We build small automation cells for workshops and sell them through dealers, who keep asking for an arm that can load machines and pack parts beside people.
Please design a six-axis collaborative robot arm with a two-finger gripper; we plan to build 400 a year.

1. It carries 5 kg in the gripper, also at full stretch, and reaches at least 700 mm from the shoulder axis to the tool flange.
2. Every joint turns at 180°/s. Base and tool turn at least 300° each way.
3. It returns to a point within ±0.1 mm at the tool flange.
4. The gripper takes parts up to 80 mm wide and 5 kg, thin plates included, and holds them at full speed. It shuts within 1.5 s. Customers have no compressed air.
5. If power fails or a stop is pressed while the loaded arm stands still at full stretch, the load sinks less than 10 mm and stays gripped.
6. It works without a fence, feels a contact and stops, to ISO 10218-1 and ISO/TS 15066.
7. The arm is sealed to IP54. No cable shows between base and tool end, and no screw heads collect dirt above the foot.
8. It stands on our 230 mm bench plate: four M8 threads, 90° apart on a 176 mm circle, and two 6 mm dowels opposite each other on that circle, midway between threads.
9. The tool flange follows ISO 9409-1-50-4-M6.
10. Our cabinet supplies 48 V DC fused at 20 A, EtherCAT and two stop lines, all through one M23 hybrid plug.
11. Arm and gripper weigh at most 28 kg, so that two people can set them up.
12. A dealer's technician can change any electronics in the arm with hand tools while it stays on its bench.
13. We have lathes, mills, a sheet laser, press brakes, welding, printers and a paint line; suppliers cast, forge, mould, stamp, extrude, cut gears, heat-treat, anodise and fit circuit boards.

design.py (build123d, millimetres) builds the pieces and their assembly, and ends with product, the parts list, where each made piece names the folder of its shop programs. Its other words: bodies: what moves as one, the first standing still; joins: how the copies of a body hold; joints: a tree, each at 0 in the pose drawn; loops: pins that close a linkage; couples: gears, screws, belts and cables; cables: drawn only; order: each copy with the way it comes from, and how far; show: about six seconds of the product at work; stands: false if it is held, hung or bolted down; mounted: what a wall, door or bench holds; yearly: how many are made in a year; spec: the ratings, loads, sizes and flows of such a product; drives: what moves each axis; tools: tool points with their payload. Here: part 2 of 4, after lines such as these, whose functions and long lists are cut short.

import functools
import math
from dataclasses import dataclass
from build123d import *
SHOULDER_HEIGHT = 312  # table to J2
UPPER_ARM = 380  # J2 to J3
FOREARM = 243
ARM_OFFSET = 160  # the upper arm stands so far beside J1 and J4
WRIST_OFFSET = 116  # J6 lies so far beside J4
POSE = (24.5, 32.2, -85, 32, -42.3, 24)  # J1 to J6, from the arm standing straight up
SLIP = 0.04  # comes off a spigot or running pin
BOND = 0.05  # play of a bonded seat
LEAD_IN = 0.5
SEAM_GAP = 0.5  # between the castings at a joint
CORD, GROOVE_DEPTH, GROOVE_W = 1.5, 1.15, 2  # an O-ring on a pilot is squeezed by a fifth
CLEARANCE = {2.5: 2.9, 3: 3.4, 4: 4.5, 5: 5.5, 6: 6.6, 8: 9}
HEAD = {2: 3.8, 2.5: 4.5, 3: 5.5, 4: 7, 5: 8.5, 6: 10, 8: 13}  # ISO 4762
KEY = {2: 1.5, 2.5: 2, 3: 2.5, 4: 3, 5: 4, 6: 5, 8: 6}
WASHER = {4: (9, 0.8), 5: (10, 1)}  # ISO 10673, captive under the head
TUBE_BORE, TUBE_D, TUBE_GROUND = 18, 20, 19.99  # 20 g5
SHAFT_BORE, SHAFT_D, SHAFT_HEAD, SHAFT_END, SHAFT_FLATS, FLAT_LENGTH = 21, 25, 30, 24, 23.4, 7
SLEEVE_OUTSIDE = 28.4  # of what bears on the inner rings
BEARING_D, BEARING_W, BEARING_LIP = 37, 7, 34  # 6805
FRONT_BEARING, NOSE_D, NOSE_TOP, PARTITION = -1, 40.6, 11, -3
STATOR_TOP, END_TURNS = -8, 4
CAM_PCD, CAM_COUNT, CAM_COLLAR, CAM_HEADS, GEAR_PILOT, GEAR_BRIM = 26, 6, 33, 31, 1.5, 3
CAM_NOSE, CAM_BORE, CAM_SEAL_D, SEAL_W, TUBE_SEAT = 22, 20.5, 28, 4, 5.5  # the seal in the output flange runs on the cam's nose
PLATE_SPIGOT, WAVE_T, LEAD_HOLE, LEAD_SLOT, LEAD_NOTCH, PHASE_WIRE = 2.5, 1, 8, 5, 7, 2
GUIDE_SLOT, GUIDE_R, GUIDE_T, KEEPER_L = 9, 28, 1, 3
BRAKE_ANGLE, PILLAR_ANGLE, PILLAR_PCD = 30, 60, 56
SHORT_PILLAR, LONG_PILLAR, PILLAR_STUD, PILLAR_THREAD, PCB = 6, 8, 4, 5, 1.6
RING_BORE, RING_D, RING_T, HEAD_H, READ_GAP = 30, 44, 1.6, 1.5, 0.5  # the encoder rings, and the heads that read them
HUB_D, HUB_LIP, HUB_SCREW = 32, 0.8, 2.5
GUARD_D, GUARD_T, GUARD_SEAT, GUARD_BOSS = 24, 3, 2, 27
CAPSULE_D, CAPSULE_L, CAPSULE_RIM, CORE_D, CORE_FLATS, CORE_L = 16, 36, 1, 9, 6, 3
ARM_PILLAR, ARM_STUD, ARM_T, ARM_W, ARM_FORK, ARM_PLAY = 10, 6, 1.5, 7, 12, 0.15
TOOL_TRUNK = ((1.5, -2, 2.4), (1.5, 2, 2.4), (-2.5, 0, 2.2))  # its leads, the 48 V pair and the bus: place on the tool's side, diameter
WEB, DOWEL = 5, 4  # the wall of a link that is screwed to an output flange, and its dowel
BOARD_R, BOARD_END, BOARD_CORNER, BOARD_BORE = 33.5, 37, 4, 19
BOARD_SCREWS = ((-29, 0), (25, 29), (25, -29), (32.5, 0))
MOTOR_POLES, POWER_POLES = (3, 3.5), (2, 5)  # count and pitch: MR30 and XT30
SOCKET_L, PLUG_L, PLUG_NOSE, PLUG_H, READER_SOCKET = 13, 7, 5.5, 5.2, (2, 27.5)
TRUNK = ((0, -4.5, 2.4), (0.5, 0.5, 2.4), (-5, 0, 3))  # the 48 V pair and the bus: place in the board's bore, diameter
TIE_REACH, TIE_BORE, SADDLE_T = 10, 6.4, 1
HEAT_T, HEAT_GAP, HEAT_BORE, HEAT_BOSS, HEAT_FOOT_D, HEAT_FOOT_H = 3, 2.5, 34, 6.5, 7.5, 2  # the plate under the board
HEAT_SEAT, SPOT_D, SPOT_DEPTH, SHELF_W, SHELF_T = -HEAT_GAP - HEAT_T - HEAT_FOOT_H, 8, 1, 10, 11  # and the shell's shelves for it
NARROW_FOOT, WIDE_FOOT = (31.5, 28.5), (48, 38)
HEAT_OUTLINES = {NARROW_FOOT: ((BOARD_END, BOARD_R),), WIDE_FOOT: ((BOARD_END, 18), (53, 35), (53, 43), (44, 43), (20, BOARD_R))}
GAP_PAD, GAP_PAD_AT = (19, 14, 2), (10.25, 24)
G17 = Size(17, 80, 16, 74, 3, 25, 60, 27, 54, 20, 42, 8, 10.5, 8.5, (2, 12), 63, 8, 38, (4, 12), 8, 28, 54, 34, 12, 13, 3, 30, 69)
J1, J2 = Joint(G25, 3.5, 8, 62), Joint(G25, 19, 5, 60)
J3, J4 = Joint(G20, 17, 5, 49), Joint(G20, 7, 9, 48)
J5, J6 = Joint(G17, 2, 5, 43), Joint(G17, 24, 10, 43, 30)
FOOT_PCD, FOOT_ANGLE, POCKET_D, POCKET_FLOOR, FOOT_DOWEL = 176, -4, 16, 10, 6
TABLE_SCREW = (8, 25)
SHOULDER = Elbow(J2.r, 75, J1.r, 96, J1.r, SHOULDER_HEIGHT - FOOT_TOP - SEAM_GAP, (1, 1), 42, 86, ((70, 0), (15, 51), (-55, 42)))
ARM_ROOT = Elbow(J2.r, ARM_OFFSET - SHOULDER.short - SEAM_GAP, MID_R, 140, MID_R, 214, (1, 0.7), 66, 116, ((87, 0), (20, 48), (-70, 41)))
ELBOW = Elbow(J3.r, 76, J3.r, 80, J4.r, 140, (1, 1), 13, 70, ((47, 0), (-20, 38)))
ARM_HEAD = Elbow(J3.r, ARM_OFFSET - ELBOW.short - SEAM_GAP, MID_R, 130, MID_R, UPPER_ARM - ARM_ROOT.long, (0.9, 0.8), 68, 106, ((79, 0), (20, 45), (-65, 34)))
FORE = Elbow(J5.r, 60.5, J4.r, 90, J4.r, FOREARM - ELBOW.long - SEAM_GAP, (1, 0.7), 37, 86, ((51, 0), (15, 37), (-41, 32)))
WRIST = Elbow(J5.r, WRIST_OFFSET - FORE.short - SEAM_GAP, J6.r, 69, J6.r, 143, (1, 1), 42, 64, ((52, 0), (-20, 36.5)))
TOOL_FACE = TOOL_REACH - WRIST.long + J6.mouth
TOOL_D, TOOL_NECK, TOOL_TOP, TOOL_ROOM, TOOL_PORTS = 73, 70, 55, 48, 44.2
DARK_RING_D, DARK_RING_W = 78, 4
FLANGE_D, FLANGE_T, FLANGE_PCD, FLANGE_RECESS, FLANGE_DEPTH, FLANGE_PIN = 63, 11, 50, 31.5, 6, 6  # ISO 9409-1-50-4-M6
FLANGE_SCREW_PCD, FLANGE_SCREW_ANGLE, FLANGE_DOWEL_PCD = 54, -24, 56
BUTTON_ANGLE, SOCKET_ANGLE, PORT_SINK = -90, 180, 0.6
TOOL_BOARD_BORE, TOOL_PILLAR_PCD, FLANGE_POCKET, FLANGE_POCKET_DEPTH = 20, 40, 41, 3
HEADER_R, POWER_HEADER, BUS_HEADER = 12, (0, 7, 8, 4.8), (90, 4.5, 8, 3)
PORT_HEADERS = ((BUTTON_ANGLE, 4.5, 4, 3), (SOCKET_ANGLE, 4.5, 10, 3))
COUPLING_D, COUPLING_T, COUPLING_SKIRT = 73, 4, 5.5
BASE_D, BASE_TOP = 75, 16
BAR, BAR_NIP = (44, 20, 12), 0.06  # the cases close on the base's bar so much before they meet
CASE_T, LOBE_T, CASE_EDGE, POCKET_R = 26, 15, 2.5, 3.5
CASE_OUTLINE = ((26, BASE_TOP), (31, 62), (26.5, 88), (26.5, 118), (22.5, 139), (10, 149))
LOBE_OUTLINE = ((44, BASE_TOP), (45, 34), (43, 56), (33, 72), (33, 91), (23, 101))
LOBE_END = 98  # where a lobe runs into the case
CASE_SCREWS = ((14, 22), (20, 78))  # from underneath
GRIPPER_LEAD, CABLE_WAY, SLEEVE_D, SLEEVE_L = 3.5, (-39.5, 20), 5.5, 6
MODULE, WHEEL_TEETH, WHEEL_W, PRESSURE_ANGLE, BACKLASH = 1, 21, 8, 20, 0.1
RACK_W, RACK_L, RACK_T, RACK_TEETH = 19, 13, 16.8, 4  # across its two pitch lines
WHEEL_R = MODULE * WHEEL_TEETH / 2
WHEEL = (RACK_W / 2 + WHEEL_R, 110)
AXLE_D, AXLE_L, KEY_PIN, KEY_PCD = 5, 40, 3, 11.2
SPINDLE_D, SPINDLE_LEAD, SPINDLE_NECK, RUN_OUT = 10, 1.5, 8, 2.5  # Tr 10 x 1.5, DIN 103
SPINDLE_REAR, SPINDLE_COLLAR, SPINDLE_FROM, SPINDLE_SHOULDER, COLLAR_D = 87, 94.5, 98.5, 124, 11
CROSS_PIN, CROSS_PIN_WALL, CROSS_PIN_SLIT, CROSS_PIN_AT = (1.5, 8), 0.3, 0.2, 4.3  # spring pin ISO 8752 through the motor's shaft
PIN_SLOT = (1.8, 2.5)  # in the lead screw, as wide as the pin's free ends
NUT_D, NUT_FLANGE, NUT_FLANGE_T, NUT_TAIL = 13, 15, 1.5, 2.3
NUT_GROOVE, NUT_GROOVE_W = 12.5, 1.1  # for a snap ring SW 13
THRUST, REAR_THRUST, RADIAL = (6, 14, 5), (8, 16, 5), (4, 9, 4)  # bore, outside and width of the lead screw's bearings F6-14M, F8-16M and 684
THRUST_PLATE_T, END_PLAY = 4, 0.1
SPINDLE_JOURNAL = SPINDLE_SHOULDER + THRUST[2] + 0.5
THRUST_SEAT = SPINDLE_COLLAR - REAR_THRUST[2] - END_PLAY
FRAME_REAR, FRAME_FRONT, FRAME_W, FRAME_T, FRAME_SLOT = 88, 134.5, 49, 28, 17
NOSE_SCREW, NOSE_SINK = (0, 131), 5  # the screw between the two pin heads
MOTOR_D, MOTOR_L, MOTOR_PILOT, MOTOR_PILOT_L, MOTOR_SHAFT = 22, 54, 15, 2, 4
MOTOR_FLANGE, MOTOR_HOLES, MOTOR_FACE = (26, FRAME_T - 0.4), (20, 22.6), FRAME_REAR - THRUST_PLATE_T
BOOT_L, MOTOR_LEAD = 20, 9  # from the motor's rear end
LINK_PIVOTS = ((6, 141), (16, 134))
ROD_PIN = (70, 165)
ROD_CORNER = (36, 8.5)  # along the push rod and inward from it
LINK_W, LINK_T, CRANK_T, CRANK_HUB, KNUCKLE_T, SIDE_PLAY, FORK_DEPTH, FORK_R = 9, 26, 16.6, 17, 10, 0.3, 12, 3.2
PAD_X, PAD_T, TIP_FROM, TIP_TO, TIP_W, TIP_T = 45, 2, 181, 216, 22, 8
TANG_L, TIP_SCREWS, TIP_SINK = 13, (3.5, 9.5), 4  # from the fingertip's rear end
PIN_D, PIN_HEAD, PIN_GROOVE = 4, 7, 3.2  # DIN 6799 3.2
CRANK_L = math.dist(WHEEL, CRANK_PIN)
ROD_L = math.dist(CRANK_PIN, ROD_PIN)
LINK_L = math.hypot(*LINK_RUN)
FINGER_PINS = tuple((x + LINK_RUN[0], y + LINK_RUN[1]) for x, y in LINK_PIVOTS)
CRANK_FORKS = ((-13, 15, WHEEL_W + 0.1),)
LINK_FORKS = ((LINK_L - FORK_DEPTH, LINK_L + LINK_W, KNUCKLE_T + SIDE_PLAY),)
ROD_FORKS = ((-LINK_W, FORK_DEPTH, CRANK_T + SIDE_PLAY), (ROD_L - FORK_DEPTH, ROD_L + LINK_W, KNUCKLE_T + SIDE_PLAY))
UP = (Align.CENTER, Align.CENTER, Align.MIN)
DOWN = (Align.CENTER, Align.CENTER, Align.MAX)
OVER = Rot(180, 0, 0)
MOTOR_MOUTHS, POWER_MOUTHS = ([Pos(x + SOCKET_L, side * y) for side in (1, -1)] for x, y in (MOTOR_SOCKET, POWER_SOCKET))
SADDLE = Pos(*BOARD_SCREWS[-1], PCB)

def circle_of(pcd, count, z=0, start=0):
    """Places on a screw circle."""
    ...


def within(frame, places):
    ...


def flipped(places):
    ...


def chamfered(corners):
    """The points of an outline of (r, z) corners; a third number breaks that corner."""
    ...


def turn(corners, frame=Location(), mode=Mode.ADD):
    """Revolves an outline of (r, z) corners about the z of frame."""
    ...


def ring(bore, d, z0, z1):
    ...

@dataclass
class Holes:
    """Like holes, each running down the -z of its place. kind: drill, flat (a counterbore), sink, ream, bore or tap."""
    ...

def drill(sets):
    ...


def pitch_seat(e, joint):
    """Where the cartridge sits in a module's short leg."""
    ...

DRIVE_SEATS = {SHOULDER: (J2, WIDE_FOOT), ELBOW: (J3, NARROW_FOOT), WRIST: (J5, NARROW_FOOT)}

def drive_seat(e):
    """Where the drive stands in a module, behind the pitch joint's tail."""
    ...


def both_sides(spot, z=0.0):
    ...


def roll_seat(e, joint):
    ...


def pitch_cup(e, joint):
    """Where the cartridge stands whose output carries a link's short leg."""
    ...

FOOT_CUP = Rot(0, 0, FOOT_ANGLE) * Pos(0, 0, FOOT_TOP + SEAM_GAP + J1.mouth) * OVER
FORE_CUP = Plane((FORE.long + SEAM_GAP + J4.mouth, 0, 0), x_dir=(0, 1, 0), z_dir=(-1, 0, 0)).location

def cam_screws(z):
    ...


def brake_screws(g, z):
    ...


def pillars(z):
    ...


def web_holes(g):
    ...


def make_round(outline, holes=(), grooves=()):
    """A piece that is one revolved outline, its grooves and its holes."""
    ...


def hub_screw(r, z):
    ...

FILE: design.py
def make_wave_generator(g):
    """Its hub is made to order, with a hard, ground nose for the seal that keeps the grease out of the hollow shaft. In
    size 17 the cam has no room for recesses: it keeps its whole width, and a collar under it centres it on the shaft."""
    r, top, low = g.cup_d / 2 - 0.1, g.out_z - 2, g.out_z - 2 - g.cam_w
    bore, pilot, web, tip = CAM_BORE / 2, (SHAFT_HEAD + SLIP) / 2, g.cam_z + g.cam_web, g.seal_z + SEAL_W - 0.5
    race = [(r - 1.2, top), (r - 1.2, top - 2), (r - 4, top - 2), (r - 4, top)]
    collar = [(pilot, g.cam_z - 2), (CAM_COLLAR / 2, g.cam_z - 2), (CAM_COLLAR / 2, low)] if g.cam_z < low else [(pilot, low)]
    recess = [(CAM_HEADS / 2, top), (CAM_HEADS / 2, web)] if web < top else []
    nose = [(CAM_NOSE / 2, web), (CAM_NOSE / 2, tip - 1.2), (CAM_NOSE / 2 - LEAD_IN, tip), (bore, tip)]
    outline = [(bore, g.cam_z), (pilot, g.cam_z), *collar, (r, low), (r, top), *race, *recess, *nose]
    return make_round(outline, [Holes("drill", g.cam_screw[0] + 0.2, g.cam_web, cam_screws(web))])


def make_lip_seal(bore, d, h):
    """Its rubber coat is 0.15 larger than its seat."""
    a, b = bore / 2, (d + 0.15) / 2
    return make_round([(a + 1, 0), (b, 0), (b, h), (b - 1, h), (b - 1, 1), (a + 1.7, 1), (a + 0.8, h - 0.5), (a, h - 0.5), (a, h - 1.3)])


def make_stator_core(g):
    with BuildPart() as core:
        turn([(g.stator_bore / 2, 0), ((g.stator_d - BOND) / 2, 0, 0.3), ((g.stator_d - BOND) / 2, -g.stack), (g.stator_bore / 2, -g.stack)])
        extrude(stator_slots(g), -g.stack, mode=Mode.SUBTRACT)
    return core.part


def stator_slots(g):
    depth = (g.stator_d - g.stator_bore) / 2 - 4.5
    with BuildSketch(mode=Mode.PRIVATE) as slots:
        with PolarLocations(g.stator_bore / 2 + 1.5 + depth / 2, 12):
            Rectangle(depth, g.stator_bore / 7)
    return slots.sketch


def make_stator_winding(g):
    with BuildPart() as winding:
        extrude(stator_slots(g), -g.stack)
        turn(ring(g.stator_bore + 2, g.stator_d - 3.5, 0, END_TURNS))
        turn(ring(g.stator_bore + 2, g.stator_d - 3.5, -g.stack - END_TURNS, -g.stack))
    return winding.part


def make_rotor(g):
    """Ten magnets on a hub, whose sleeve stops on the front bearing."""
    bore, r, low = (SHAFT_D + BOND) / 2, g.stator_bore / 2 - 0.5, STATOR_TOP - g.stack
    with BuildPart() as rotor:
        turn([(bore, FRONT_BEARING), (SLEEVE_OUTSIDE / 2, FRONT_BEARING), (SLEEVE_OUTSIDE / 2, STATOR_TOP), (r, STATOR_TOP), (r, low), (bore, low)])
        with Locations(*circle_of(2 * r, 10, low)):
            Box(3.6, 1.5, g.stack, align=UP, mode=Mode.SUBTRACT)
    return rotor.part


def make_brake(g):
    """Coil body, armature and end plate; z = 0 is the outer face of the end plate."""
    r, (floor, notch) = g.body_d / 2 - 0.5, (GUIDE_R - 0.2, GUIDE_SLOT) if g.guided else (g.lead_r - 2.5, LEAD_NOTCH)
    with BuildPart() as brake:
        turn([(16, 0), (r, 0), (r, g.brake_h), (19, g.brake_h), (19, 6), (16, 6), (16, 3.7), (23.5, 3.7), (23.5, 1.8), (16, 1.8)])
        with Locations((r, 0)):  # the motor's wires pass here, outside the coil and the disc's chamber
            Box(2 * (r - floor), notch, g.brake_h, align=UP, mode=Mode.SUBTRACT)
        drill([Holes("drill", 3.2, g.brake_h, brake_screws(g, 0)), Holes("flat", 6, g.brake_h - 12, brake_screws(g, 0)), Holes("tap", 3, 5, pillars(0))])
    return brake.part


def make_brake_disc():
    with BuildPart() as disc:
        turn([(0, 0.5), (15, 0.5), (15, 2), (22, 2), (22, 3.5), (15, 3.5), (15, FLAT_LENGTH), (0, FLAT_LENGTH)])
        with BuildSketch():
            Circle((SHAFT_D + BOND) / 2)
            Rectangle(SHAFT_FLATS + BOND, 2 * SHAFT_D, mode=Mode.INTERSECT)
        extrude(amount=FLAT_LENGTH, mode=Mode.SUBTRACT)
    return disc.part


def make_encoder_ring():
    return make_round(ring(RING_BORE, RING_D, 0, RING_T))


def make_encoder_reader():
    """A curved board with its socket, a head for the motor's ring, and two opposite heads for the output's, whose mean
    is free of the ring's run-out. Its gap passes the motor's wires."""
    track = RING_D / 2 - 2.5
    with BuildPart() as reader:
        with BuildSketch():
            Circle(32)
            Circle(HUB_D / 2 + 0.5, mode=Mode.SUBTRACT)
            Polygon((0, 0), (40, -40), (40, 40), align=None, mode=Mode.SUBTRACT)
        extrude(amount=PCB)
        with Locations((-track, 0, PCB)):
            Box(5, 5, HEAD_H, align=UP)
        with Locations((0, track), (0, -track)):
            Box(5, 5, HEAD_H, align=DOWN)
        with Locations(READER_SOCKET):
            Box(4.5, 8, 3, align=DOWN)
        drill([Holes("drill", 3.2, PCB, pillars(0))])
    return reader.part


def make_pillar(h, stud=PILLAR_STUD):
    """Hexagon spacer M3, stud down."""
    with BuildPart() as pillar:
        with BuildSketch():
            RegularPolygon(2.5, 6, major_radius=False)
        extrude(amount=h)
        Cylinder(1.5, stud, align=DOWN)
        drill([Holes("drill", 3, PILLAR_THREAD, [Pos(0, 0, h)])])
    return pillar.part


def ball_row(bore, d, w, play):
    r = bore / 2 + 0.16 * (d - bore) + play
    return [(r, 0), (r, 0.25 * w), (r + 0.06 * (d - bore), 0.5 * w), (r, 0.75 * w), (r, w)]


def make_bearing_inner(bore, d, w):
    return make_round([(bore / 2, 0, 0.3), *ball_row(bore, d, w, 0), (bore / 2, w, 0.3)])


def make_bearing_outer(bore, d, w):
    return make_round([(d / 2, 0, 0.3), *ball_row(bore, d, w, SLIP), (d / 2, w, 0.3)])


def make_clip(groove, d, t, gap):
    with BuildPart() as clip:
        with BuildSketch():
            Circle(d / 2)
            Circle(groove / 2, mode=Mode.SUBTRACT)
            Rectangle(d, gap, align=(Align.MIN, Align.CENTER), mode=Mode.SUBTRACT)
        extrude(amount=t)
    return clip.part


def make_wave_spring():
    """Three waves, standing 0.2 higher than their gap."""
    strip, rise = 0.3, WAVE_T + 0.2 - 0.3
    wave = lambda d: Edge.make_spline([(place * Pos(0, 0, rise * (1 - math.cos(k * math.pi / 4)) / 2)).position for k, place in enumerate(circle_of(d, 24))], periodic=True)
    with BuildPart() as spring:
        add(Solid.extrude(Face.make_surface_from_curves(wave(32.5), wave(BEARING_D - 0.6)), (0, 0, strip)))
    return spring.part


def ring_bore(bore):
    """The O-ring for a pilot in that bore: it sits a little stretched."""
    return bore - 3


def make_o_ring(bore):
    with BuildPart() as o_ring:
        Torus((ring_bore(bore) + CORD) / 2, CORD / 2)
    return o_ring.part


def make_lead_bush():
    """Slit, to go round the wires."""
    bore, seat, length = LEAD_HOLE / 2 - 0.6, (LEAD_HOLE - BOND) / 2, BEARING_W
    with BuildPart() as bush:
        turn([(bore, 0, 0.3), (seat, 0), (seat, length), (bore, length, 0.3)])
        Box(LEAD_HOLE, 0.4, length, align=(Align.MAX, Align.CENTER, Align.MIN), mode=Mode.SUBTRACT)
    return bush.part


GUIDE_TOP, GUIDE_KNEE, GUIDE_END = G17.rear_z + PLATE_SPIGOT, G17.plate_z + 1.5, G17.output_ring_z - 0.3


def make_lead_guide():
    """A channel in the brake plate's slot and the brake's notch. Its back walls the wires off from both encoder rings; they
    are pressed in between three pairs of keepers, and leave at its end or by a window in its side."""
    width, floor = GUIDE_SLOT - 0.3, GUIDE_R + GUIDE_T
    roof, inside, head = floor + PHASE_WIRE + 0.2, width - 2 * GUIDE_T, G17.stator_d / 2 - 0.6
    with BuildPart() as guide:
        with BuildSketch(Plane.XY.offset(GUIDE_END)):
            SlotCenterPoint((G17.body_d / 2, 0), (G17.lead_r, 0), width)
        extrude(amount=GUIDE_TOP - GUIDE_END)
        with BuildSketch(Plane.XZ):
            Polygon((0, G17.plate_z), (GUIDE_R, G17.plate_z), (GUIDE_R, GUIDE_END), (roof + GUIDE_T, GUIDE_END), (roof + GUIDE_T, G17.rear_z - 0.2), (head, G17.rear_z - 0.2), (head, GUIDE_TOP), (0, GUIDE_TOP), align=None)
        extrude(amount=width, both=True, mode=Mode.INTERSECT)
        with BuildSketch(Plane.XZ) as channel:
            Polygon((0, GUIDE_KNEE + floor), (floor, GUIDE_KNEE), (floor, GUIDE_END), (G17.body_d, GUIDE_END), (G17.body_d, GUIDE_KNEE + floor), align=None)
            fillet(channel.vertices().sort_by_distance((floor, GUIDE_KNEE))[0], 3 * PHASE_WIRE)
        extrude(amount=inside / 2, both=True, mode=Mode.SUBTRACT)
        with Locations(*((roof, 0, z) for z in (G17.plate_z - 1 - KEEPER_L, G17.brake_z, GUIDE_END))):
            Box(GUIDE_T, inside, KEEPER_L, align=(Align.MIN, Align.CENTER, Align.MIN))
            Box(GUIDE_T, 0.8 * PHASE_WIRE, KEEPER_L, align=(Align.MIN, Align.CENTER, Align.MIN), mode=Mode.SUBTRACT)
        with Locations((floor, 0, G17.brake_z)):
            Box(width, width, G17.brake_z - GUIDE_END - KEEPER_L, align=(Align.MIN, Align.MAX, Align.MAX), mode=Mode.SUBTRACT)
    return guide.part


def make_front_guard():
    return make_round([(TUBE_BORE / 2, 0), (GUARD_D / 2, 0, 0.3), (GUARD_D / 2, GUARD_T), (TUBE_BORE / 2, GUARD_T, 1)])


def make_rear_guard():
    return make_round([(TUBE_BORE / 2 - 0.5, -1, 0.4), (GUARD_D / 2, -1), (GUARD_D / 2, 0), (TUBE_BORE / 2 - 0.5, 0)])


def make_slip_ring_case():
    """Turns with the tool. Its rim is bonded to the output's encoder hub, at z = 0, and its pilot centres it there."""
    core, pilot = CORE_D / 2 + SLIP, (TUBE_BORE - BOND) / 2
    return make_round([
        (core, -CAPSULE_RIM), (GUARD_D / 2, -CAPSULE_RIM), (GUARD_D / 2, 0), (pilot, 0), (pilot, HUB_LIP, 0.3), (CAPSULE_D / 2, HUB_LIP),
        (CAPSULE_D / 2, CAPSULE_L, 1), (0, CAPSULE_L), (0, CAPSULE_L - 3), (core, CAPSULE_L - 3),
    ])


def make_slip_ring_core():
    end = -CAPSULE_RIM - CORE_L
    with BuildPart() as core:
        turn(ring(0, CORE_D, end, CAPSULE_L - 3 - SLIP))
        with Locations(*circle_of(CORE_FLATS + 2, 2, end, 90)):
            Box(2, CORE_D, CORE_L - 0.5, align=UP, mode=Mode.SUBTRACT)
    return core.part


def make_torque_arm():
    """Its fork is loose on the core's flats, so that it puts no side load on the slip ring."""
    eye, tip = -PILLAR_PCD / 2, CORE_D / 2
    half = [(eye - ARM_W / 2, ARM_W / 2), (-CORE_D, ARM_FORK / 2), (tip, ARM_FORK / 2), (tip, (CORE_FLATS + ARM_PLAY) / 2), (-tip - 1, (CORE_FLATS + ARM_PLAY) / 2)]
    with BuildPart() as arm:
        with BuildSketch() as outline:
            Polygon(*[(x, -y) for x, y in half], *reversed(half), align=None)
            fillet(outline.vertices(), 1)
        extrude(amount=ARM_T)
        drill([Holes("drill", 3.2, ARM_T, [Pos(eye, 0, ARM_T)])])
    return arm.part


def drive_outline(corners):
    """Round toward the cover's heel; toward the roll joint it has these corners on each side."""
    half = [*corners, (0, BOARD_R)]
    with BuildSketch(mode=Mode.PRIVATE) as outline:
        with BuildLine():
            FilletPolyline(*[(x, -y) for x, y in reversed(half)], *half, radius=BOARD_CORNER)
            CenterArc((0, 0), BOARD_R, 90, 180)
        make_face()
    return outline.sketch


def board_screws(z):
    return [Pos(x, y, z) for x, y in BOARD_SCREWS]


def make_drive_board():
    """The bare two-axis drive"""
    leads = [pole * Pos(-SOCKET_L, 0, PCB) for mouths, poles in ((POWER_MOUTHS, POWER_POLES), (MOTOR_MOUTHS, MOTOR_POLES)) for mouth in mouths for pole in poles_of(mouth, poles)]
    outline = drive_outline(HEAT_OUTLINES[NARROW_FOOT])
    with BuildPart() as board:
        extrude(outline, PCB, dir=(0, 0, 1))
        Hole(BOARD_BORE / 2)
        drill([Holes("drill", 3.2, PCB, board_screws(PCB)), Holes("drill", 1.9, PCB, leads)])
    return board.part


def heat_plate_holes(foot):
    return [Holes("tap", 3, HEAT_GAP + HEAT_T, board_screws(0), True), Holes("drill", CLEARANCE[3], HEAT_T + HEAT_FOOT_H, both_sides(foot, -HEAT_GAP), True)]


def make_heat_plate(foot):
    """Carries a drive on four bosses, and leads its heat through two feet into the casting"""
    outline = drive_outline(HEAT_OUTLINES[foot])
    with BuildPart() as plate:
        extrude(Pos(0, 0, -HEAT_GAP) * outline, HEAT_T, dir=(0, 0, -1))
        Hole(HEAT_BORE / 2)
        with Locations(*board_screws(0)):
            Cylinder(HEAT_BOSS / 2, HEAT_GAP, align=DOWN)
        with Locations(*both_sides(foot, HEAT_SEAT)):
            Cylinder(HEAT_FOOT_D / 2, HEAT_FOOT_H, align=UP)
        drill(heat_plate_holes(foot))
    return plate.part


def make_gap_pad():
    """Between the heat plate and one axis's six MOSFETs, which press it to 1.4"""
    with BuildPart() as pad:
        Box(*GAP_PAD, align=UP)
    return pad.part


def make_grommet(outline, cables):
    """Grips each cable in a hole, which is slit to the rim."""
    with BuildPart() as grommet:
        turn(outline)
        for x, y, d in cables:
            with Locations(Pos(x, y) * Rot(0, 0, math.degrees(math.atan2(y, x)))):
                Cylinder(d / 2, 8, mode=Mode.SUBTRACT)
                Box(BOARD_BORE, 0.2, 8, align=(Align.MIN, Align.CENTER, Align.CENTER), mode=Mode.SUBTRACT)
    return grommet.part


def make_trunk_grommet():
    """Sits in the drive board's bore and keeps the pitch joint's twist from the plugs"""
    r = BOARD_BORE / 2 + 0.05
    return make_grommet([(0, -1.2), (r + 0.7, -1.2, 0.6), (r + 0.7, 0), (r, 0), (r, PCB), (r + 0.7, PCB), (r + 0.7, PCB + 1), (0, PCB + 1)], TRUNK)


def make_tool_grommet():
    """Squeezed into J6's output flange, it takes the leads' weight and pull off the tool board's plugs"""
    r = GUARD_D / 2 + 0.2
    return make_grommet([(0, 0), (r, 0, LEAD_IN), (r, GUARD_T), (0, GUARD_T)], TOOL_TRUNK)


def make_trunk_tie():
    """A saddle under one of the board's screws, and its tie; they keep the roll joint's twist from the plugs"""
    with BuildPart() as tie:
        with BuildSketch():
            SlotCenterPoint((TIE_REACH / 2, 0), (0, 0), 6)
        extrude(amount=SADDLE_T)
        with Locations((TIE_REACH, 0)):
            Cylinder(TIE_BORE / 2 + 0.8, 2.5, align=UP)
            Hole(TIE_BORE / 2)
        Hole(1.6)
    return tie.part


def poles_of(mouth, poles):
    count, pitch = poles
    return [mouth * Pos(0, pitch * (k - (count - 1) / 2)) for k in range(count)]


def keyed_section(poles, less=0.0):
    """The section of an XT30 or MR30 connector, across x: one side is bevelled, so that it fits one way only."""
    w, h = (poles[0] * poles[1] + 0.6) / 2 - less, PLUG_H / 2 - less
    with BuildSketch(Plane.YZ, mode=Mode.PRIVATE) as section:
        with Locations((0, PLUG_H / 2)):
            Polygon(*chamfered([(-w, -h), (w, -h, 1), (w, h, 1), (-w, h)]), align=None)
    return section.sketch


def make_socket(poles):
    """Its mouth is at x = 0"""
    with BuildPart() as socket:
        extrude(keyed_section(poles), -SOCKET_L - 1.5)
        extrude(keyed_section(poles, 0.6), -PLUG_NOSE, mode=Mode.SUBTRACT)
    return socket.part


def make_plug(poles):
    with BuildPart() as plug:
        extrude(keyed_section(poles), PLUG_L)
        extrude(keyed_section(poles, 0.59), 0.2 - PLUG_NOSE)
    return plug.part


# ================================================================ tool end
def tool_port(angle, z=0.0):
    return Rot(0, 0, angle) * Pos(TOOL_D / 2 - PORT_SINK, 0, TOOL_PORTS) * Rot(0, 90, 0) * Pos(0, 0, z)


def tool_pillars(z):
    return circle_of(TOOL_PILLAR_PCD, 2, z, 135)


def tool_housing_outline():
    nose, step, floor, seat = J6.mouth + SEAM_GAP, J6.mouth + J6.band + DARK_RING_W, G17.flange_z + WEB, TOOL_FACE - FLANGE_T
    return [
        (FLANGE_D / 2, TOOL_TOP, LEAD_IN), (TOOL_D / 2, TOOL_TOP, LEAD_IN), (TOOL_D / 2, step), (TOOL_NECK / 2, step), (TOOL_NECK / 2, nose, LEAD_IN),
        (G17.flange_d / 2, nose, LEAD_IN), (G17.flange_d / 2, G17.flange_z), (G17.way_d / 2, G17.flange_z, 0.3), (G17.way_d / 2, floor, 0.3),
        (TOOL_ROOM / 2, floor), (TOOL_ROOM / 2, seat), (FLANGE_D / 2, seat),
    ]


def tool_housing_holes():
    angles, seat = (BUTTON_ANGLE, SOCKET_ANGLE), TOOL_FACE - FLANGE_T
    return [
        *web_holes(G17),
        Holes("tap", 3, WEB, tool_pillars(G17.flange_z + WEB), True),
        Holes("tap", 3, 7.5, circle_of(FLANGE_SCREW_PCD, 4, seat, FLANGE_SCREW_ANGLE)),
        Holes("ream", 2.98, 5, circle_of(FLANGE_DOWEL_PCD, 1, seat, 90)),
        Holes("flat", 11, PORT_SINK, [tool_port(a, PORT_SINK) for a in angles]),
        Holes("tap", 8, (TOOL_D - TOOL_ROOM) / 2, [tool_port(a) for a in angles], True),
    ]


def make_tool_housing():
    return make_round(tool_housing_outline(), tool_housing_holes())


def tool_flange_outline():
    r = (FLANGE_D - SLIP) / 2
    pocket = [(FLANGE_POCKET / 2, -FLANGE_T), (FLANGE_POCKET / 2, FLANGE_POCKET_DEPTH - FLANGE_T), (0, FLANGE_POCKET_DEPTH - FLANGE_T)]
    return [(FLANGE_RECESS / 2, 0, LEAD_IN), (r, 0, LEAD_IN), (r, -FLANGE_T, LEAD_IN), *pocket, (0, -FLANGE_DEPTH), (FLANGE_RECESS / 2, -FLANGE_DEPTH)]


def tool_flange_holes():
    return [
        Holes("tap", 6, FLANGE_T, circle_of(FLANGE_PCD, 4, 0, 45), True),  # ISO 9409-1-50-4-M6
        Holes("ream", FLANGE_PIN, FLANGE_DEPTH, circle_of(FLANGE_PCD, 1)),
        Holes("drill", CLEARANCE[3], FLANGE_T, circle_of(FLANGE_SCREW_PCD, 4, 0, FLANGE_SCREW_ANGLE), True),
        Holes("flat", 6, 5, circle_of(FLANGE_SCREW_PCD, 4, 0, FLANGE_SCREW_ANGLE)),
        Holes("ream", 3.03, FLANGE_T, circle_of(FLANGE_DOWEL_PCD, 1, 0, 90), True),
    ]


def make_tool_flange():
    """Its face, z = 0, is under the gripper"""
    return make_round(tool_flange_outline(), tool_flange_holes())


def make_tool_board():
    """Tool node and 24 V supply. All leads come up through its bore, and are plugged once it is screwed down"""
    with BuildPart() as board:
        turn(ring(TOOL_BOARD_BORE, TOOL_ROOM - 1, 0, PCB))
        for angle, *size in (POWER_HEADER, BUS_HEADER, *PORT_HEADERS):
            with Locations(Rot(0, 0, angle) * Pos(HEADER_R, 0, PCB)):
                Box(*size, align=(Align.MIN, Align.CENTER, Align.MIN))
        drill([Holes("drill", 3.2, PCB, tool_pillars(PCB))])
    return board.part


def make_panel_socket(thread, length, collar, height, mouth):
    """A round connector that screws into a wall; z = 0 is under its collar."""
    return make_round([(0, -length), (thread / 2, -length), (thread / 2, 0), (collar / 2, 0), (collar / 2, height, 0.4), (mouth / 2, height), (mouth / 2, -2), (0, -2)])


def make_button():
    return make_round([(0, -10), (4, -10), (4, 0), (5, 0), (5, 1.2, 0.4), (3.2, 1.2), (3.2, 1.8, 0.3), (0, 1.8)])


def make_tool_plug():
    """Angled M8 plug of the gripper's cable."""
    with BuildPart() as plug:
        turn([(0, -2), (3, -2), (3, 1.5), (5.5, 1.5), (5.5, 10, 1), (0, 10)])
        turn([(0, 0), (3.8, 0), (3.8, 17), (3, 21), (0, 21)], Pos(0, 0, 5.5) * Rot(0, -90, 0))
    return plug.part


# ================================================================ gripper
def coupling_outline():
    return [
        (10, COUPLING_T, LEAD_IN), (COUPLING_D / 2, COUPLING_T, 0.3), (COUPLING_D / 2, -COUPLING_SKIRT, LEAD_IN),
        (FLANGE_D / 2, -COUPLING_SKIRT, LEAD_IN), (FLANGE_D / 2, 0), (10, 0),
    ]


def coupling_holes():
    return [Holes("drill", CLEARANCE[6], COUPLING_T, circle_of(FLANGE_PCD, 4, COUPLING_T, 45), True), Holes("ream", FLANGE_PIN + 0.03, COUPLING_T, circle_of(FLANGE_PCD, 1, COUPLING_T), True)]


def make_coupling():
    """Centres on the 63 mm diameter of ISO 9409-1-50-4-M6."""
    return make_round(coupling_outline(), coupling_holes())


def base_outline():
    pilot = 10 - SLIP / 2
    return [(0, BASE_TOP), (BASE_D / 2, BASE_TOP, LEAD_IN), (BASE_D / 2, COUPLING_T, LEAD_IN), (pilot, COUPLING_T), (pilot, 1, LEAD_IN), (0, 1)]


def base_holes():
    x, y = CASE_SCREWS[0]
    return [
        Holes("drill", CLEARANCE[6], BASE_TOP - COUPLING_T, circle_of(FLANGE_PCD, 4, BASE_TOP, 45), True),
        Holes("flat", 11, 8, circle_of(FLANGE_PCD, 4, BASE_TOP, 45)),
        Holes("ream", FLANGE_PIN - 0.02, 7, flipped(circle_of(FLANGE_PCD, 1, COUPLING_T))),
        Holes("drill", CLEARANCE[4], BAR[1], [Pos(side * x, BAR[1] / 2, y) * Rot(-90, 0, 0) for side in (1, -1)], True),
    ]


def make_gripper_base():
    with BuildPart() as base:
        turn(base_outline())
        with BuildSketch(Plane.XY.offset(BASE_TOP)):  # the bar that the two cases clamp
            RectangleRounded(BAR[0] - 0.1, BAR[1], 2)
        extrude(amount=BAR[2])
        drill(base_holes())
    return base.part


def mirrored(half, radius, square=()):
    """An outline that is the same on both sides of x = 0, its corners rounded but for those at a y in square."""
    with BuildSketch(mode=Mode.PRIVATE) as outline:
        Polygon(*half, *[(-x, y) for x, y in reversed(half)], align=None)
        fillet([v for v in outline.vertices() if round(v.Y, 3) not in square], radius)
    return outline.sketch


def pair(point, z=0.0):
    return [Pos(side * point[0], point[1], z) for side in (1, -1)]


def case_holes(tapped):
    (rear, front), (inner, outer), cheek = CASE_SCREWS, LINK_PIVOTS, (LINK_T + SIDE_PLAY) / 2
    holes = [
        Holes("ream", AXLE_D, (AXLE_L - FRAME_T) / 2 + 0.5, flipped(pair(WHEEL, FRAME_T / 2))),
        Holes("ream", PIN_D + (-0.02 if tapped else 0.02), AXLE_L / 2 + 0.5 - cheek, flipped(pair(inner, cheek))),
        Holes("ream", PIN_D, CASE_T - cheek, flipped(pair(outer, cheek)), True),
    ]
    if tapped:
        nose = [Pos(*NOSE_SCREW, CASE_T)]
        holes += [Holes("drill", CLEARANCE[3], CASE_T - FRAME_T / 2, nose, True), Holes("flat", 6, NOSE_SINK, nose)]
        return holes + [Holes("tap", 4, 9, flipped(pair(rear, (BAR[1] - BAR_NIP) / 2))), Holes("tap", 4, 9, flipped(pair(front)))]
    screws = pair(rear, CASE_T) + pair(front, CASE_T)
    return holes + [Holes("drill", CLEARANCE[4], CASE_T, screws, True), Holes("flat", 7.5, 8.5, screws)]


def make_gripper_case(tapped):
    """Half of the gripper's housing; z = 0 is the face on which the halves meet."""
    with BuildPart() as case:
        extrude(mirrored(CASE_OUTLINE, 8, (BASE_TOP,)), CASE_T)
        chamfer(case.edges().group_by(Axis.Z)[-1].filter_by(lambda edge: edge.center().Y > BASE_TOP + 0.1), CASE_EDGE)
        extrude(mirrored(LOBE_OUTLINE, 6, (BASE_TOP,)), LOBE_T)
        fillet(case.edges().filter_by(Axis.Z).filter_by(lambda edge: abs(edge.center().Y - LOBE_END) < 2), 5.5)
        rooms = (
            (((BAR[0] / 2, 5), (BAR[0] / 2, 32), (29, 32), (29, 22), (42.3, 22), (40.8, 54), (24, 72)), (BAR[1] - BAR_NIP) / 2),  # base bar and wiring
            (((22, BASE_TOP + BAR[2]), (22, 68), (14, 68), (14, FRAME_REAR + 2)), CASE_T - 4),  # motor
            (((FRAME_W / 2 + 0.3, FRAME_REAR - 4), (FRAME_W / 2 + 0.3, 118), (11.5, 127), (11.5, FRAME_FRONT + 2)), FRAME_T / 2),  # gear frame
            (((45, 94), (45, 140)), FRAME_SLOT / 2),  # wheels and cranks
            (((40, 128.5), (40, 160)), (LINK_T + SIDE_PLAY) / 2),  # links
        )
        for half, depth in rooms:
            extrude(mirrored(half, POCKET_R - 0.1), depth, mode=Mode.SUBTRACT)
        with Locations((CABLE_WAY[0] * (1 if tapped else -1), CABLE_WAY[1])):  # the halves squeeze the cable's sleeve here
            Box(SLEEVE_D - 0.5, 14, (SLEEVE_D - 0.5) / 2, align=UP, mode=Mode.SUBTRACT)
        drill(case_holes(tapped))
    return case.part


def along_spindle(y):
    """A place on the lead screw's axis, z forward."""
    return Pos(0, y, 0) * Rot(-90, 0, 0)


def motor_screws(z):
    return [Pos(i * MOTOR_HOLES[0] / 2, j * MOTOR_HOLES[1] / 2, z) * OVER for i in (1, -1) for j in (1, -1)]


def frame_holes():
    rear = along_spindle(FRAME_REAR)
    return [
        Holes("ream", AXLE_D - 0.02, FRAME_T, pair(WHEEL, FRAME_T / 2), True),
        Holes("ream", RADIAL[1] + 0.03, FRAME_FRONT - FRAME_REAR, [rear * OVER], True),
        Holes("bore", REAR_THRUST[1] + BOND, SPINDLE_COLLAR + 0.5 - FRAME_REAR, [rear * OVER]),
        Holes("bore", THRUST[1] + BOND, THRUST[2] + 2, [along_spindle(SPINDLE_SHOULDER - 2) * OVER]),
        Holes("tap", 2.5, 6.5, within(rear, motor_screws(0))),
        Holes("tap", 3, 6, [Pos(*NOSE_SCREW, FRAME_T / 2)]),
    ]


def make_gear_frame():
    """Carries the motor, the lead screw's bearings and both wheel axles; its window guides the rack"""
    with BuildPart() as frame:
        extrude(mirrored(((FRAME_W / 2, FRAME_REAR), (FRAME_W / 2, WHEEL[1] + 5), (10, WHEEL[1] + 15), (10, FRAME_FRONT)), 5.2, (FRAME_REAR, FRAME_FRONT)), FRAME_T / 2, both=True)
        with BuildSketch(Plane.YZ):
            with Locations(((FRAME_REAR + 4 + SPINDLE_SHOULDER) / 2, 0)):
                RectangleRounded(SPINDLE_SHOULDER - FRAME_REAR - 4, FRAME_SLOT, POCKET_R)
        extrude(amount=FRAME_W, both=True, mode=Mode.SUBTRACT)
        drill(frame_holes())
    return frame.part


def thrust_plate_holes():
    return [
        Holes("drill", REAR_THRUST[0] + 1, THRUST_SEAT - MOTOR_FACE, [Pos(0, 0, THRUST_SEAT - MOTOR_FACE)], True),
        Holes("drill", CLEARANCE[2.5], THRUST_PLATE_T, flipped(motor_screws(THRUST_PLATE_T)), True),
        Holes("bore", MOTOR_PILOT, MOTOR_PILOT_L + 0.2, [OVER]),
    ]


def make_thrust_plate():
    """Between motor and gear frame, centred in both. Its spigot backs the rear thrust bearing; z = 0 is the motor's face"""
    with BuildPart() as plate:
        with BuildSketch():
            RectangleRounded(*MOTOR_FLANGE, 2)
        extrude(amount=THRUST_PLATE_T)
        Cylinder(REAR_THRUST[1] / 2, THRUST_SEAT - MOTOR_FACE, align=UP)
        chamfer(plate.edges().sort_by(Axis.Z)[-1], 0.3)
        drill(thrust_plate_holes())
    return plate.part


def spindle_outline():
    r, end, collar = SPINDLE_D / 2, SPINDLE_JOURNAL + RADIAL[2], SPINDLE_FROM - RUN_OUT
    seat, tail, journal = ((bearing[0] - SLIP) / 2 for bearing in (THRUST, REAR_THRUST, RADIAL))
    return [
        (0, end), (journal, end, 0.3), (journal, SPINDLE_JOURNAL), (seat, SPINDLE_JOURNAL, 0.3), (seat, SPINDLE_SHOULDER), (r, SPINDLE_SHOULDER, 0.8),
        (r, collar), (COLLAR_D / 2, collar), (COLLAR_D / 2, SPINDLE_COLLAR), (tail, SPINDLE_COLLAR), (tail, SPINDLE_REAR, 0.3), (0, SPINDLE_REAR),
    ]


def spindle_holes():
    return [Holes("ream", MOTOR_SHAFT + 0.03, 8, [Pos(0, 0, SPINDLE_REAR) * OVER])]


def make_lead_screw():
    """One start, right-handed, between two thrust bearings. It is loose on the motor's shaft, whose cross pin drives it by
    the slot, so that no thrust reaches the gearhead. z is the gripper's y"""
    with BuildPart() as spindle:
        turn(spindle_outline(), Rot(0, 0, 90))
        turn(ring(SPINDLE_NECK, 2 * SPINDLE_D, SPINDLE_FROM - RUN_OUT, SPINDLE_FROM), Rot(0, 0, 90), Mode.SUBTRACT)
        drill(spindle_holes())
        with Locations((0, 0, SPINDLE_REAR)):
            Box(SPINDLE_D, *PIN_SLOT, align=UP, mode=Mode.SUBTRACT)
    return spindle.part


def nut_outline():
    bore, seat, end = SPINDLE_D / 2, (NUT_D + 0.03) / 2, RACK_L / 2
    return [(bore, -end - NUT_TAIL), (seat, -end - NUT_TAIL, 0.3), (seat, end), (NUT_FLANGE / 2, end), (NUT_FLANGE / 2, end + NUT_FLANGE_T), (bore, end + NUT_FLANGE_T)]


def make_lead_nut():
    """Pressed into the rack, which its flange draws back to shut the fingers and its snap ring pushes to open them"""
    return make_round(nut_outline(), grooves=[ring(NUT_GROOVE, NUT_FLANGE, -RACK_L / 2 - NUT_GROOVE_W, -RACK_L / 2)])


def rack_blank():
    with BuildPart() as blank:
        Box(RACK_W + 2 * MODULE, RACK_T, RACK_L)
    return blank.part


def make_rack():
    """Toothed on both sides, for the two pinions. z is the gripper's y"""
    blank, pitch, lean, deep = rack_blank(), math.pi * MODULE, math.tan(math.radians(PRESSURE_ANGLE)), 1.25 * MODULE
    gap = [(RACK_W / 2 + h, side * (pitch / 4 + h * lean)) for h, side in ((-deep, -1), (deep, -1), (deep, 1), (-deep, 1))]
    with BuildPart() as rack:
        add(blank)
        Hole(NUT_D / 2)
        with BuildSketch(Plane.XZ):
            with GridLocations(0, pitch, 1, RACK_TEETH + 1):
                Polygon(*gap, align=None)
            mirror(about=Plane.YZ)
        extrude(amount=RACK_T, both=True, mode=Mode.SUBTRACT)
    return rack.part

def wheel_holes():
    return [Holes("ream", KEY_PIN + 0.03, WHEEL_W, circle_of(KEY_PCD, 2, WHEEL_W / 2), True)]


def make_pinion():
    """Involute spur teeth; two pins key it to its crank"""
    pressure = math.radians(PRESSURE_ANGLE)
    base, root, tip = WHEEL_R * math.cos(pressure), WHEEL_R - 1.25 * MODULE, WHEEL_R + MODULE
    involute = lambda a: math.tan(a) - a
    half = lambda r: math.pi / 2 / WHEEL_TEETH - BACKLASH / 2 / WHEEL_R + involute(pressure) - involute(math.acos(min(base / r, 1)))
    radii = [base + (tip - base) * k / 4 for k in range(5)]
    at = lambda r, a: (r * math.cos(a), r * math.sin(a))
    with BuildPart() as pinion:
        with BuildSketch():
            with BuildLine():
                for k in range(WHEEL_TEETH):
                    a, b = (2 * math.pi * n / WHEEL_TEETH for n in (k, k + 1))
                    Spline([at(r, a - half(r)) for r in radii])
                    Line(at(tip, a - half(tip)), at(tip, a + half(tip)))
                    Spline([at(r, a + half(r)) for r in reversed(radii)])
                    Polyline(at(base, a + half(base)), at(root, a + half(base)), at(root, b - half(base)), at(base, b - half(base)))
            make_face()
        extrude(amount=WHEEL_W / 2, both=True)
        Hole((AXLE_D + 0.03) / 2)
        drill(wheel_holes())
    return pinion.part


def forks(slots):
    """Slots across a link, each (from, to, width)."""
    with BuildSketch(Plane.XZ, mode=Mode.PRIVATE) as sketch:
        for start, end, width in slots:
            with Locations(((start + end) / 2, 0)):
                RectangleRounded(end - start, width, FORK_R)
    return sketch.sketch


def crank_holes():
    top = CRANK_T / 2
    return [
        Holes("ream", AXLE_D + 0.03, CRANK_T, [Pos(0, 0, top)], True),
        Holes("ream", KEY_PIN - 0.02, CRANK_T, circle_of(KEY_PCD, 2, top), True),
        Holes("ream", PIN_D, CRANK_T, [Pos(CRANK_L, 0, top)], True),
    ]


def make_crank():
    lean = math.asin((CRANK_HUB - LINK_W) / 2 / CRANK_L)
    hub, eye = ((x + d / 2 * math.sin(lean), d / 2 * math.cos(lean)) for x, d in ((0, CRANK_HUB), (CRANK_L, LINK_W)))
    with BuildPart() as crank:
        with BuildSketch():
            with BuildLine():
                ThreePointArc(hub, (-CRANK_HUB / 2, 0), (hub[0], -hub[1]))
                Line((hub[0], -hub[1]), (eye[0], -eye[1]))
                ThreePointArc((eye[0], -eye[1]), (CRANK_L + LINK_W / 2, 0), eye)
                Line(eye, hub)
            make_face()
        extrude(amount=CRANK_T / 2, both=True)
        extrude(forks(CRANK_FORKS), CRANK_HUB, both=True, mode=Mode.SUBTRACT)
        drill(crank_holes())
    return crank.part


def link_holes():
    return [Holes("ream", PIN_D + 0.03, LINK_T, [Pos(0, 0, LINK_T / 2)], True), Holes("ream", PIN_D, LINK_T, [Pos(LINK_L, 0, LINK_T / 2)], True)]


def rod_holes():
    return [Holes("ream", PIN_D, LINK_T, [Pos(x, 0, LINK_T / 2) for x in (0, ROD_L)], True), Holes("ream", PIN_D - 0.02, LINK_T, [Pos(*ROD_CORNER, LINK_T / 2)], True)]


def make_link():
    """Two of them keep each finger parallel."""
    with BuildPart() as link:
        with BuildSketch():
            SlotCenterPoint((LINK_L / 2, 0), (0, 0), LINK_W)
        extrude(amount=LINK_T / 2, both=True)
        extrude(forks(LINK_FORKS), LINK_W, both=True, mode=Mode.SUBTRACT)
        drill(link_holes())
    return link.part


def make_push_rod():
    """A three-cornered plate with a flush cross pin. It is one rigid piece, so the fingers always stay parallel"""
    with BuildPart() as rod:
        with BuildSketch():
            Polygon((0, 0), (ROD_L, 0), ROD_CORNER, align=None)
            offset(amount=LINK_W / 2)
        extrude(amount=LINK_T / 2, both=True)
        extrude(forks(ROD_FORKS), 2 * LINK_W, both=True, mode=Mode.SUBTRACT)
        drill(rod_holes())
    return rod.part


def tip_screws(z):
    return flipped([Pos(PAD_X + PAD_T + TIP_T / 2, TIP_FROM + y, z) for y in TIP_SCREWS])


def finger_holes():
    return [Holes("ream", PIN_D, KNUCKLE_T, [Pos(*pin, KNUCKLE_T / 2) for pin in (*FINGER_PINS, ROD_PIN)], True), Holes("drill", 2.6, KNUCKLE_T, flipped(tip_screws(KNUCKLE_T / 2)), True)]


def make_finger():
    """The knuckle, with a tang for the fingertip."""
    face, back, eye, (inner, outer) = PAD_X + PAD_T + 0.2, PAD_X + PAD_T + TIP_T, LINK_W / 2, FINGER_PINS
    knuckle = ((inner[0] - eye, inner[1] - 2.5), (outer[0] - 1, outer[1] - eye), (ROD_PIN[0] + eye, ROD_PIN[1] - 3.5), (ROD_PIN[0] + eye, ROD_PIN[1] + 3.5))
    with BuildPart() as finger:
        with BuildSketch() as outline:
            Polygon(*knuckle, (back, TIP_FROM - 2), (back, TIP_FROM + TANG_L), (face, TIP_FROM + TANG_L), (face, TIP_FROM - 0.5), (inner[0] - eye, inner[1] + 2.5), align=None)
            fillet(outline.vertices().filter_by(lambda v: v.Y < TIP_FROM), POCKET_R)
        extrude(amount=KNUCKLE_T / 2, both=True)
        drill(finger_holes())
    return finger.part


def fingertip_holes():
    cheek = (TIP_W - KNUCKLE_T) / 2
    return [
        Holes("tap", 2.5, cheek, flipped(tip_screws(TIP_W / 2)), True),
        Holes("drill", 2.6, cheek, tip_screws(-TIP_W / 2), True),
        Holes("flat", 4.8, TIP_SINK, tip_screws(-TIP_W / 2)),
    ]


def make_fingertip():
    """Straddles the finger's tang, and comes off with two screws."""
    face, back = PAD_X + PAD_T, PAD_X + PAD_T + TIP_T
    with BuildPart() as tip:
        with BuildSketch():
            Polygon((back, TIP_FROM), (back, TIP_TO - 14), (back - 2, TIP_TO), (face, TIP_TO), (face, TIP_FROM), align=None)
        extrude(amount=TIP_W / 2, both=True)
        with Locations((face, TIP_FROM)):
            Box(3 * TIP_T, 2 * TANG_L, KNUCKLE_T + SLIP, mode=Mode.SUBTRACT)
        drill(fingertip_holes())
    return tip.part


def make_finger_pad():
    with BuildPart() as pad:
        with BuildSketch():
            RectangleRounded(TIP_W - 1, TIP_TO - TIP_FROM - 1, 1.5)
        extrude(amount=PAD_T)
    return pad.part


def make_gripper_motor():
    """Gear motor with its flange at z = 0"""
    with BuildPart() as motor:
        Box(*MOTOR_FLANGE, 3, align=DOWN)
        turn([(0, -MOTOR_L), (MOTOR_D / 2, -MOTOR_L, 1), (MOTOR_D / 2, 0), ((MOTOR_PILOT - SLIP) / 2, 0), ((MOTOR_PILOT - SLIP) / 2, MOTOR_PILOT_L, 0.3), (0, MOTOR_PILOT_L)])
        drill([Holes("drill", MOTOR_SHAFT + SLIP, 10, [Pos(0, 0, MOTOR_PILOT_L)]), Holes("drill", 2.7, 3, motor_screws(-3))])
    return motor.part


def make_motor_boot():
    """Shuts the motor's rear end, with its brake, driver and encoder, against splashes; z = 0 is that end"""
    r = MOTOR_D / 2 - 0.3
    lead = Holes("drill", GRIPPER_LEAD, 3, [Pos(-r - 2, 0, MOTOR_LEAD) * Rot(0, -90, 0)])
    return make_round([(0, 0), (r, 0), (r, BOOT_L), (r + 1.2, BOOT_L), (r + 1.2, -1.2, 1), (0, -1.2)], [lead])


def make_cable_sleeve():
    return make_round(ring(GRIPPER_LEAD, SLEEVE_D, -SLEEVE_L / 2, SLEEVE_L / 2))


def make_thrust_washer(bore, d, _):
    """The turning washer of a thrust bearing"""
    return make_round(ring(bore, d - 0.2, 0, 1.4))


def make_thrust_race(bore, d, top):
    inner, r, middle, face = bore / 2 + 0.1, d / 2, (bore + d) / 4, top - 1.4
    return make_round([(inner, top), (r, top, 0.3), (r, face), (middle + 1.1, face), (middle + 1.1, 1.4, 0.7), (middle - 1.1, 1.4, 0.7), (middle - 1.1, face), (inner, face)])


def make_gripper_motor_shaft():
    with BuildPart() as shaft:
        turn(ring(0, MOTOR_SHAFT - 0.01, -7.9, 10), Rot(0, 0, 90))
        drill([Holes("drill", CROSS_PIN[0], MOTOR_SHAFT, [hub_screw(MOTOR_SHAFT / 2, CROSS_PIN_AT)])])
    return shaft.part


def make_spring_pin():
    d, length = CROSS_PIN
    r, bore = (d + 0.02) / 2, d / 2 - CROSS_PIN_WALL
    with BuildPart() as pin:
        turn([(bore, 0), (r, 0, d / 10), (r, length, d / 10), (bore, length)])
        Box(d, CROSS_PIN_SLIT, length, align=(Align.MIN, Align.CENTER, Align.MIN), mode=Mode.SUBTRACT)
    return pin.part


# ================================================================ fasteners
def make_keyed(outline, key, top, depth):
    with BuildPart() as screw:
        turn(outline)
        with BuildSketch(Plane.XY.offset(top)):
            RegularPolygon(key / 2, 6, major_radius=False)
        extrude(amount=-depth, mode=Mode.SUBTRACT)
    return screw.part


def make_cap_screw(d, length):
    return make_keyed([(0, -length), (d / 2, -length, 0.12 * d), (d / 2, 0), (HEAD[d] / 2, 0), (HEAD[d] / 2, d, 0.1 * d), (0, d)], KEY[d], d, 0.55 * d)


def make_link_screw(d, length):
    """A cap screw on its captive washer; z = 0 is under the washer."""
    across, t = WASHER[d]
    outline = [(0, t - length), (d / 2, t - length, 0.12 * d), (d / 2, 0), (across / 2, 0), (across / 2, t), (HEAD[d] / 2, t), (HEAD[d] / 2, t + d, 0.1 * d), (0, t + d)]
    return make_keyed(outline, KEY[d], t + d, 0.55 * d)


def make_button_screw(length):
    return make_keyed([(0, -length), (1.5, -length, 0.36), (1.5, 0), (2.85, 0), (2.85, 0.4), (2.2, 1.2), (1.3, 1.65), (0, 1.65)], 2, 1.65, 1)


def make_seam_screw():
    return make_keyed([(0, -10), (2, -10, 0.4), (2, -2.48), (4.48, 0), (0, 0)], 2.5, 0, 1.76)


def make_set_screw(d):
    return make_keyed([(0, -4), (d / 2, -4, 0.12 * d), (d / 2, 0), (0, 0)], round(d / 2 + 0.01, 1), 0, 1.5)


def make_head_plug(hole, sink, screw):
    """Fills the hole above a sunk cap screw; z = 0 is its outer face"""
    r, depth = (hole + 0.1) / 2, sink - screw - 0.1
    return make_round([(0, -depth), (r, -depth, 0.3), (r, 0), (0, 0)])


def make_dowel(d, length):
    return make_round([(0, 0), (d / 2, 0, d / 10), (d / 2, length, d / 10), (0, length)])


def make_pivot_pin(grip):
    r = (PIN_D - SLIP) / 2
    with BuildPart() as pin:
        turn([(0, 1.5), (PIN_HEAD / 2, 1.5, 0.3), (PIN_HEAD / 2, 0), (r, 0), (r, -grip - 2.2, 0.4), (0, -grip - 2.2)])
        turn(ring(PIN_GROOVE, PIN_HEAD, -grip - 0.8, -grip - 0.1), mode=Mode.SUBTRACT)
    return pin.part


# ================================================================ where everything stands
def corner(frame, long_way, short_way):
    """Sets an elbow on an axis frame: its long leg along z, its short leg along y."""
    return frame * Plane((0, 0, 0), x_dir=(0, 0, long_way), z_dir=(-long_way * short_way, 0, 0)).location


TABLE = Pos(0, 0, TABLE_SCREW[1] - POCKET_FLOOR)  # its face: the foot's screws go so far into it
COLUMN = TABLE * Rot(0, 0, POSE[0]) * Pos(0, 0, SHOULDER_HEIGHT)
ARM = COLUMN * Rot(0, POSE[1], 0) * Pos(0, -ARM_OFFSET, 0)
FOREARM_ROOT = ARM * Pos(0, ARM_OFFSET, UPPER_ARM) * Rot(0, POSE[2], 0)
FOREARM_END = FOREARM_ROOT * Pos(0, 0, FOREARM) * Rot(0, 0, POSE[3])
HAND = FOREARM_END * Pos(0, -WRIST_OFFSET, 0) * Rot(0, POSE[4], 0)
AT = {
    SHOULDER: corner(COLUMN, -1, -1), ARM_ROOT: corner(ARM, 1, 1), ARM_HEAD: corner(ARM * Pos(0, 0, UPPER_ARM), -1, 1),
    ELBOW: corner(FOREARM_ROOT, 1, -1), FORE: corner(FOREARM_END, -1, -1), WRIST: corner(HAND, 1, 1),
}
TOOL = HAND * Pos(0, 0, WRIST.long - J6.mouth) * Rot(0, 0, POSE[5])
FLANGE = TOOL * Pos(0, 0, TOOL_FACE)
GRIPPER = FLANGE * Rot(90, 0, 0)
SIDES = (GRIPPER, GRIPPER * Rot(0, 180, 0))
SHELLS = {
    "Shoulder": (SHOULDER, "shoulder"), "Arm root": (ARM_ROOT, "upper arm"), "Arm head": (ARM_HEAD, "upper arm"),
    "Elbow": (ELBOW, "elbow"), "Forearm": (FORE, "forearm"), "Wrist": (WRIST, "wrist"),
}
AXES = {  # the joint, its cartridge and the body that holds it, its output and the body on that
    "J1": (J1, AT[SHOULDER] * roll_seat(SHOULDER, J1), "shoulder", TABLE * FOOT_CUP, "foot"),
    "J2": (J2, AT[SHOULDER] * pitch_seat(SHOULDER, J2), "shoulder", AT[ARM_ROOT] * pitch_cup(ARM_ROOT, J2), "upper arm"),
    "J3": (J3, AT[ELBOW] * pitch_seat(ELBOW, J3), "elbow", AT[ARM_HEAD] * pitch_cup(ARM_HEAD, J3), "upper arm"),
    "J4": (J4, AT[ELBOW] * roll_seat(ELBOW, J4), "elbow", AT[FORE] * FORE_CUP, "forearm"),
    "J5": (J5, AT[WRIST] * pitch_seat(WRIST, J5), "wrist", AT[FORE] * pitch_cup(FORE, J5), "forearm"),
    "J6": (J6, AT[WRIST] * roll_seat(WRIST, J6), "wrist", TOOL, "tool"),
}
MODULES = {"J2": "J1", "J3": "J4", "J5": "J6"}  # pitch joint and roll joint
LINKS = ("foot", "shoulder", "upper arm", "elbow", "forearm", "wrist", "tool")
PLACES, BODIES, JOINS, HINGES, COUPLES, LOOPS, DRIVES = {}, {link: [] for link in LINKS}, [], [], [], [], []


def point(frame, *xyz):
    return [round(v, 3) for v in (frame * Pos(*(xyz or (0, 0, 0)))).position]


def way(frame, x=0, y=0, z=0):
    return [round(v, 6) for v in ((frame * Pos(x, y, z)).position - frame.position).normalized()]


def place(piece, body, frame, places=(Location(),)):
    """Adds copies of a piece to a body, and gives their names."""
    there = PLACES.setdefault(piece, [])
    names = [f"{piece}-{len(there) + k + 1}" for k in range(len(places))]
    there += within(frame, places)
    BODIES.setdefault(body, []).extend(names)
    return names


def join(how, copies, other):
    JOINS.extend([copy, other[0], how] for copy in copies)
    return copies


def put(copies, frame, z, travel):
    """A step of the order: the copies come from the +z or -z of frame."""
    return {"put": copies, "from": way(frame, z=z), "travel": travel}


def group(name, steps, frame, z, travel):
    return [{"group": name, "steps": steps}, put(["@" + name], frame, z, travel)]


def hinge(name, on, moves, frame, z=1, **more):
    HINGES.append({"name": name, "type": "hinge", "on": on, "moves": moves, "at": point(frame), "axis": way(frame, z=z), **more})


def module_of(axis):
    return SHELLS[AXES[axis][2].capitalize()][0]


def board_of(axis):
    return AT[module_of(axis)] * drive_seat(module_of(axis))


def drive(axis):
    """A module's heat plate and drive go in through the cover's opening, and the drive is plugged."""
    board, body, (_, foot) = board_of(axis), AXES[axis][2], DRIVE_SEATS[module_of(axis)]
    plate = place("Shoulder heat plate" if foot == WIDE_FOOT else "Heat plate", body, board)
    pads = join("glue", place("Gap pad", body, board, both_sides(GAP_PAD_AT, -HEAT_GAP)), plate)
    top, card = board * Pos(0, 0, PCB), place("Drive board", body, board)
    sockets = place("Motor socket", body, top, MOTOR_MOUTHS) + place("Power socket", body, top, POWER_MOUTHS)
    grommet = join("snap", place("Trunk grommet", body, board), card)
    screws = board_screws(PCB)[:-1] + [SADDLE * Pos(0, 0, SADDLE_T)]
    slanted = lambda lift: [list(Vector(way(board, z=1)) * lift), list(Vector(way(board, x=-1.5, z=1)) * 90)]
    steps = [
        {"put": plate, "path": slanted(4)},
        put(place("Heat plate screw", body, board, both_sides(foot, -HEAT_GAP)), board, 1, 70),
        {"put": pads, "path": slanted(1.5)},
        {"group": axis + " drive", "steps": [{"put": card}, put(join("solder", sockets, card), board, 1, 10), put(grommet, board, 1, 10)]},
        {"put": [f"@{axis} drive"], "path": slanted(1.5)},
        {"put": place("Trunk tie", body, board * SADDLE), "from": way(board, x=-0.3, z=2), "travel": 70},
        put(place("Board screw", body, board, screws), board, 1, 70),
    ]
    for kind, mouths in (("Power", POWER_MOUTHS), ("Motor", MOTOR_MOUTHS)):
        for mouth in mouths:
            plug = place(kind + " plug", body, top * mouth)
            path = (Vector(way(board, x=1)) * (PLUG_NOSE + 0.6), Vector(way(board, x=-0.3 * (kind == "Motor"), z=2)) * 70)
            steps.append({"put": join("press", plug, [plug[0].replace("plug", "socket")]), "path": [list(move) for move in path]})  # held by its sprung contacts
    return steps


def slip_ring(axis, hub):
    """The slip ring goes into the tube from behind. Its arm's pillar takes the place of one of the reader's screws."""
    joint, fixed, shell, out, link = AXES[axis]
    seat, arm_z = Pos(0, 0, joint.size.tube_z - HUB_LIP), joint.size.reader_z - ARM_PILLAR - ARM_T
    return [
        put(join("glue", place("Slip ring case", link, out * seat), hub) + place("Slip ring core", shell, fixed * seat), fixed, -1, CAPSULE_L + 4),
        put(place("Torque arm pillar", shell, fixed * pillars(joint.size.reader_z)[1]), fixed, -1, 15),
        put(place("Torque arm", shell, fixed * Pos(0, 0, arm_z)), fixed, -1, 8),
        put(place("Board screw", shell, fixed * pillars(arm_z)[1]), fixed, -1, 10),
    ]
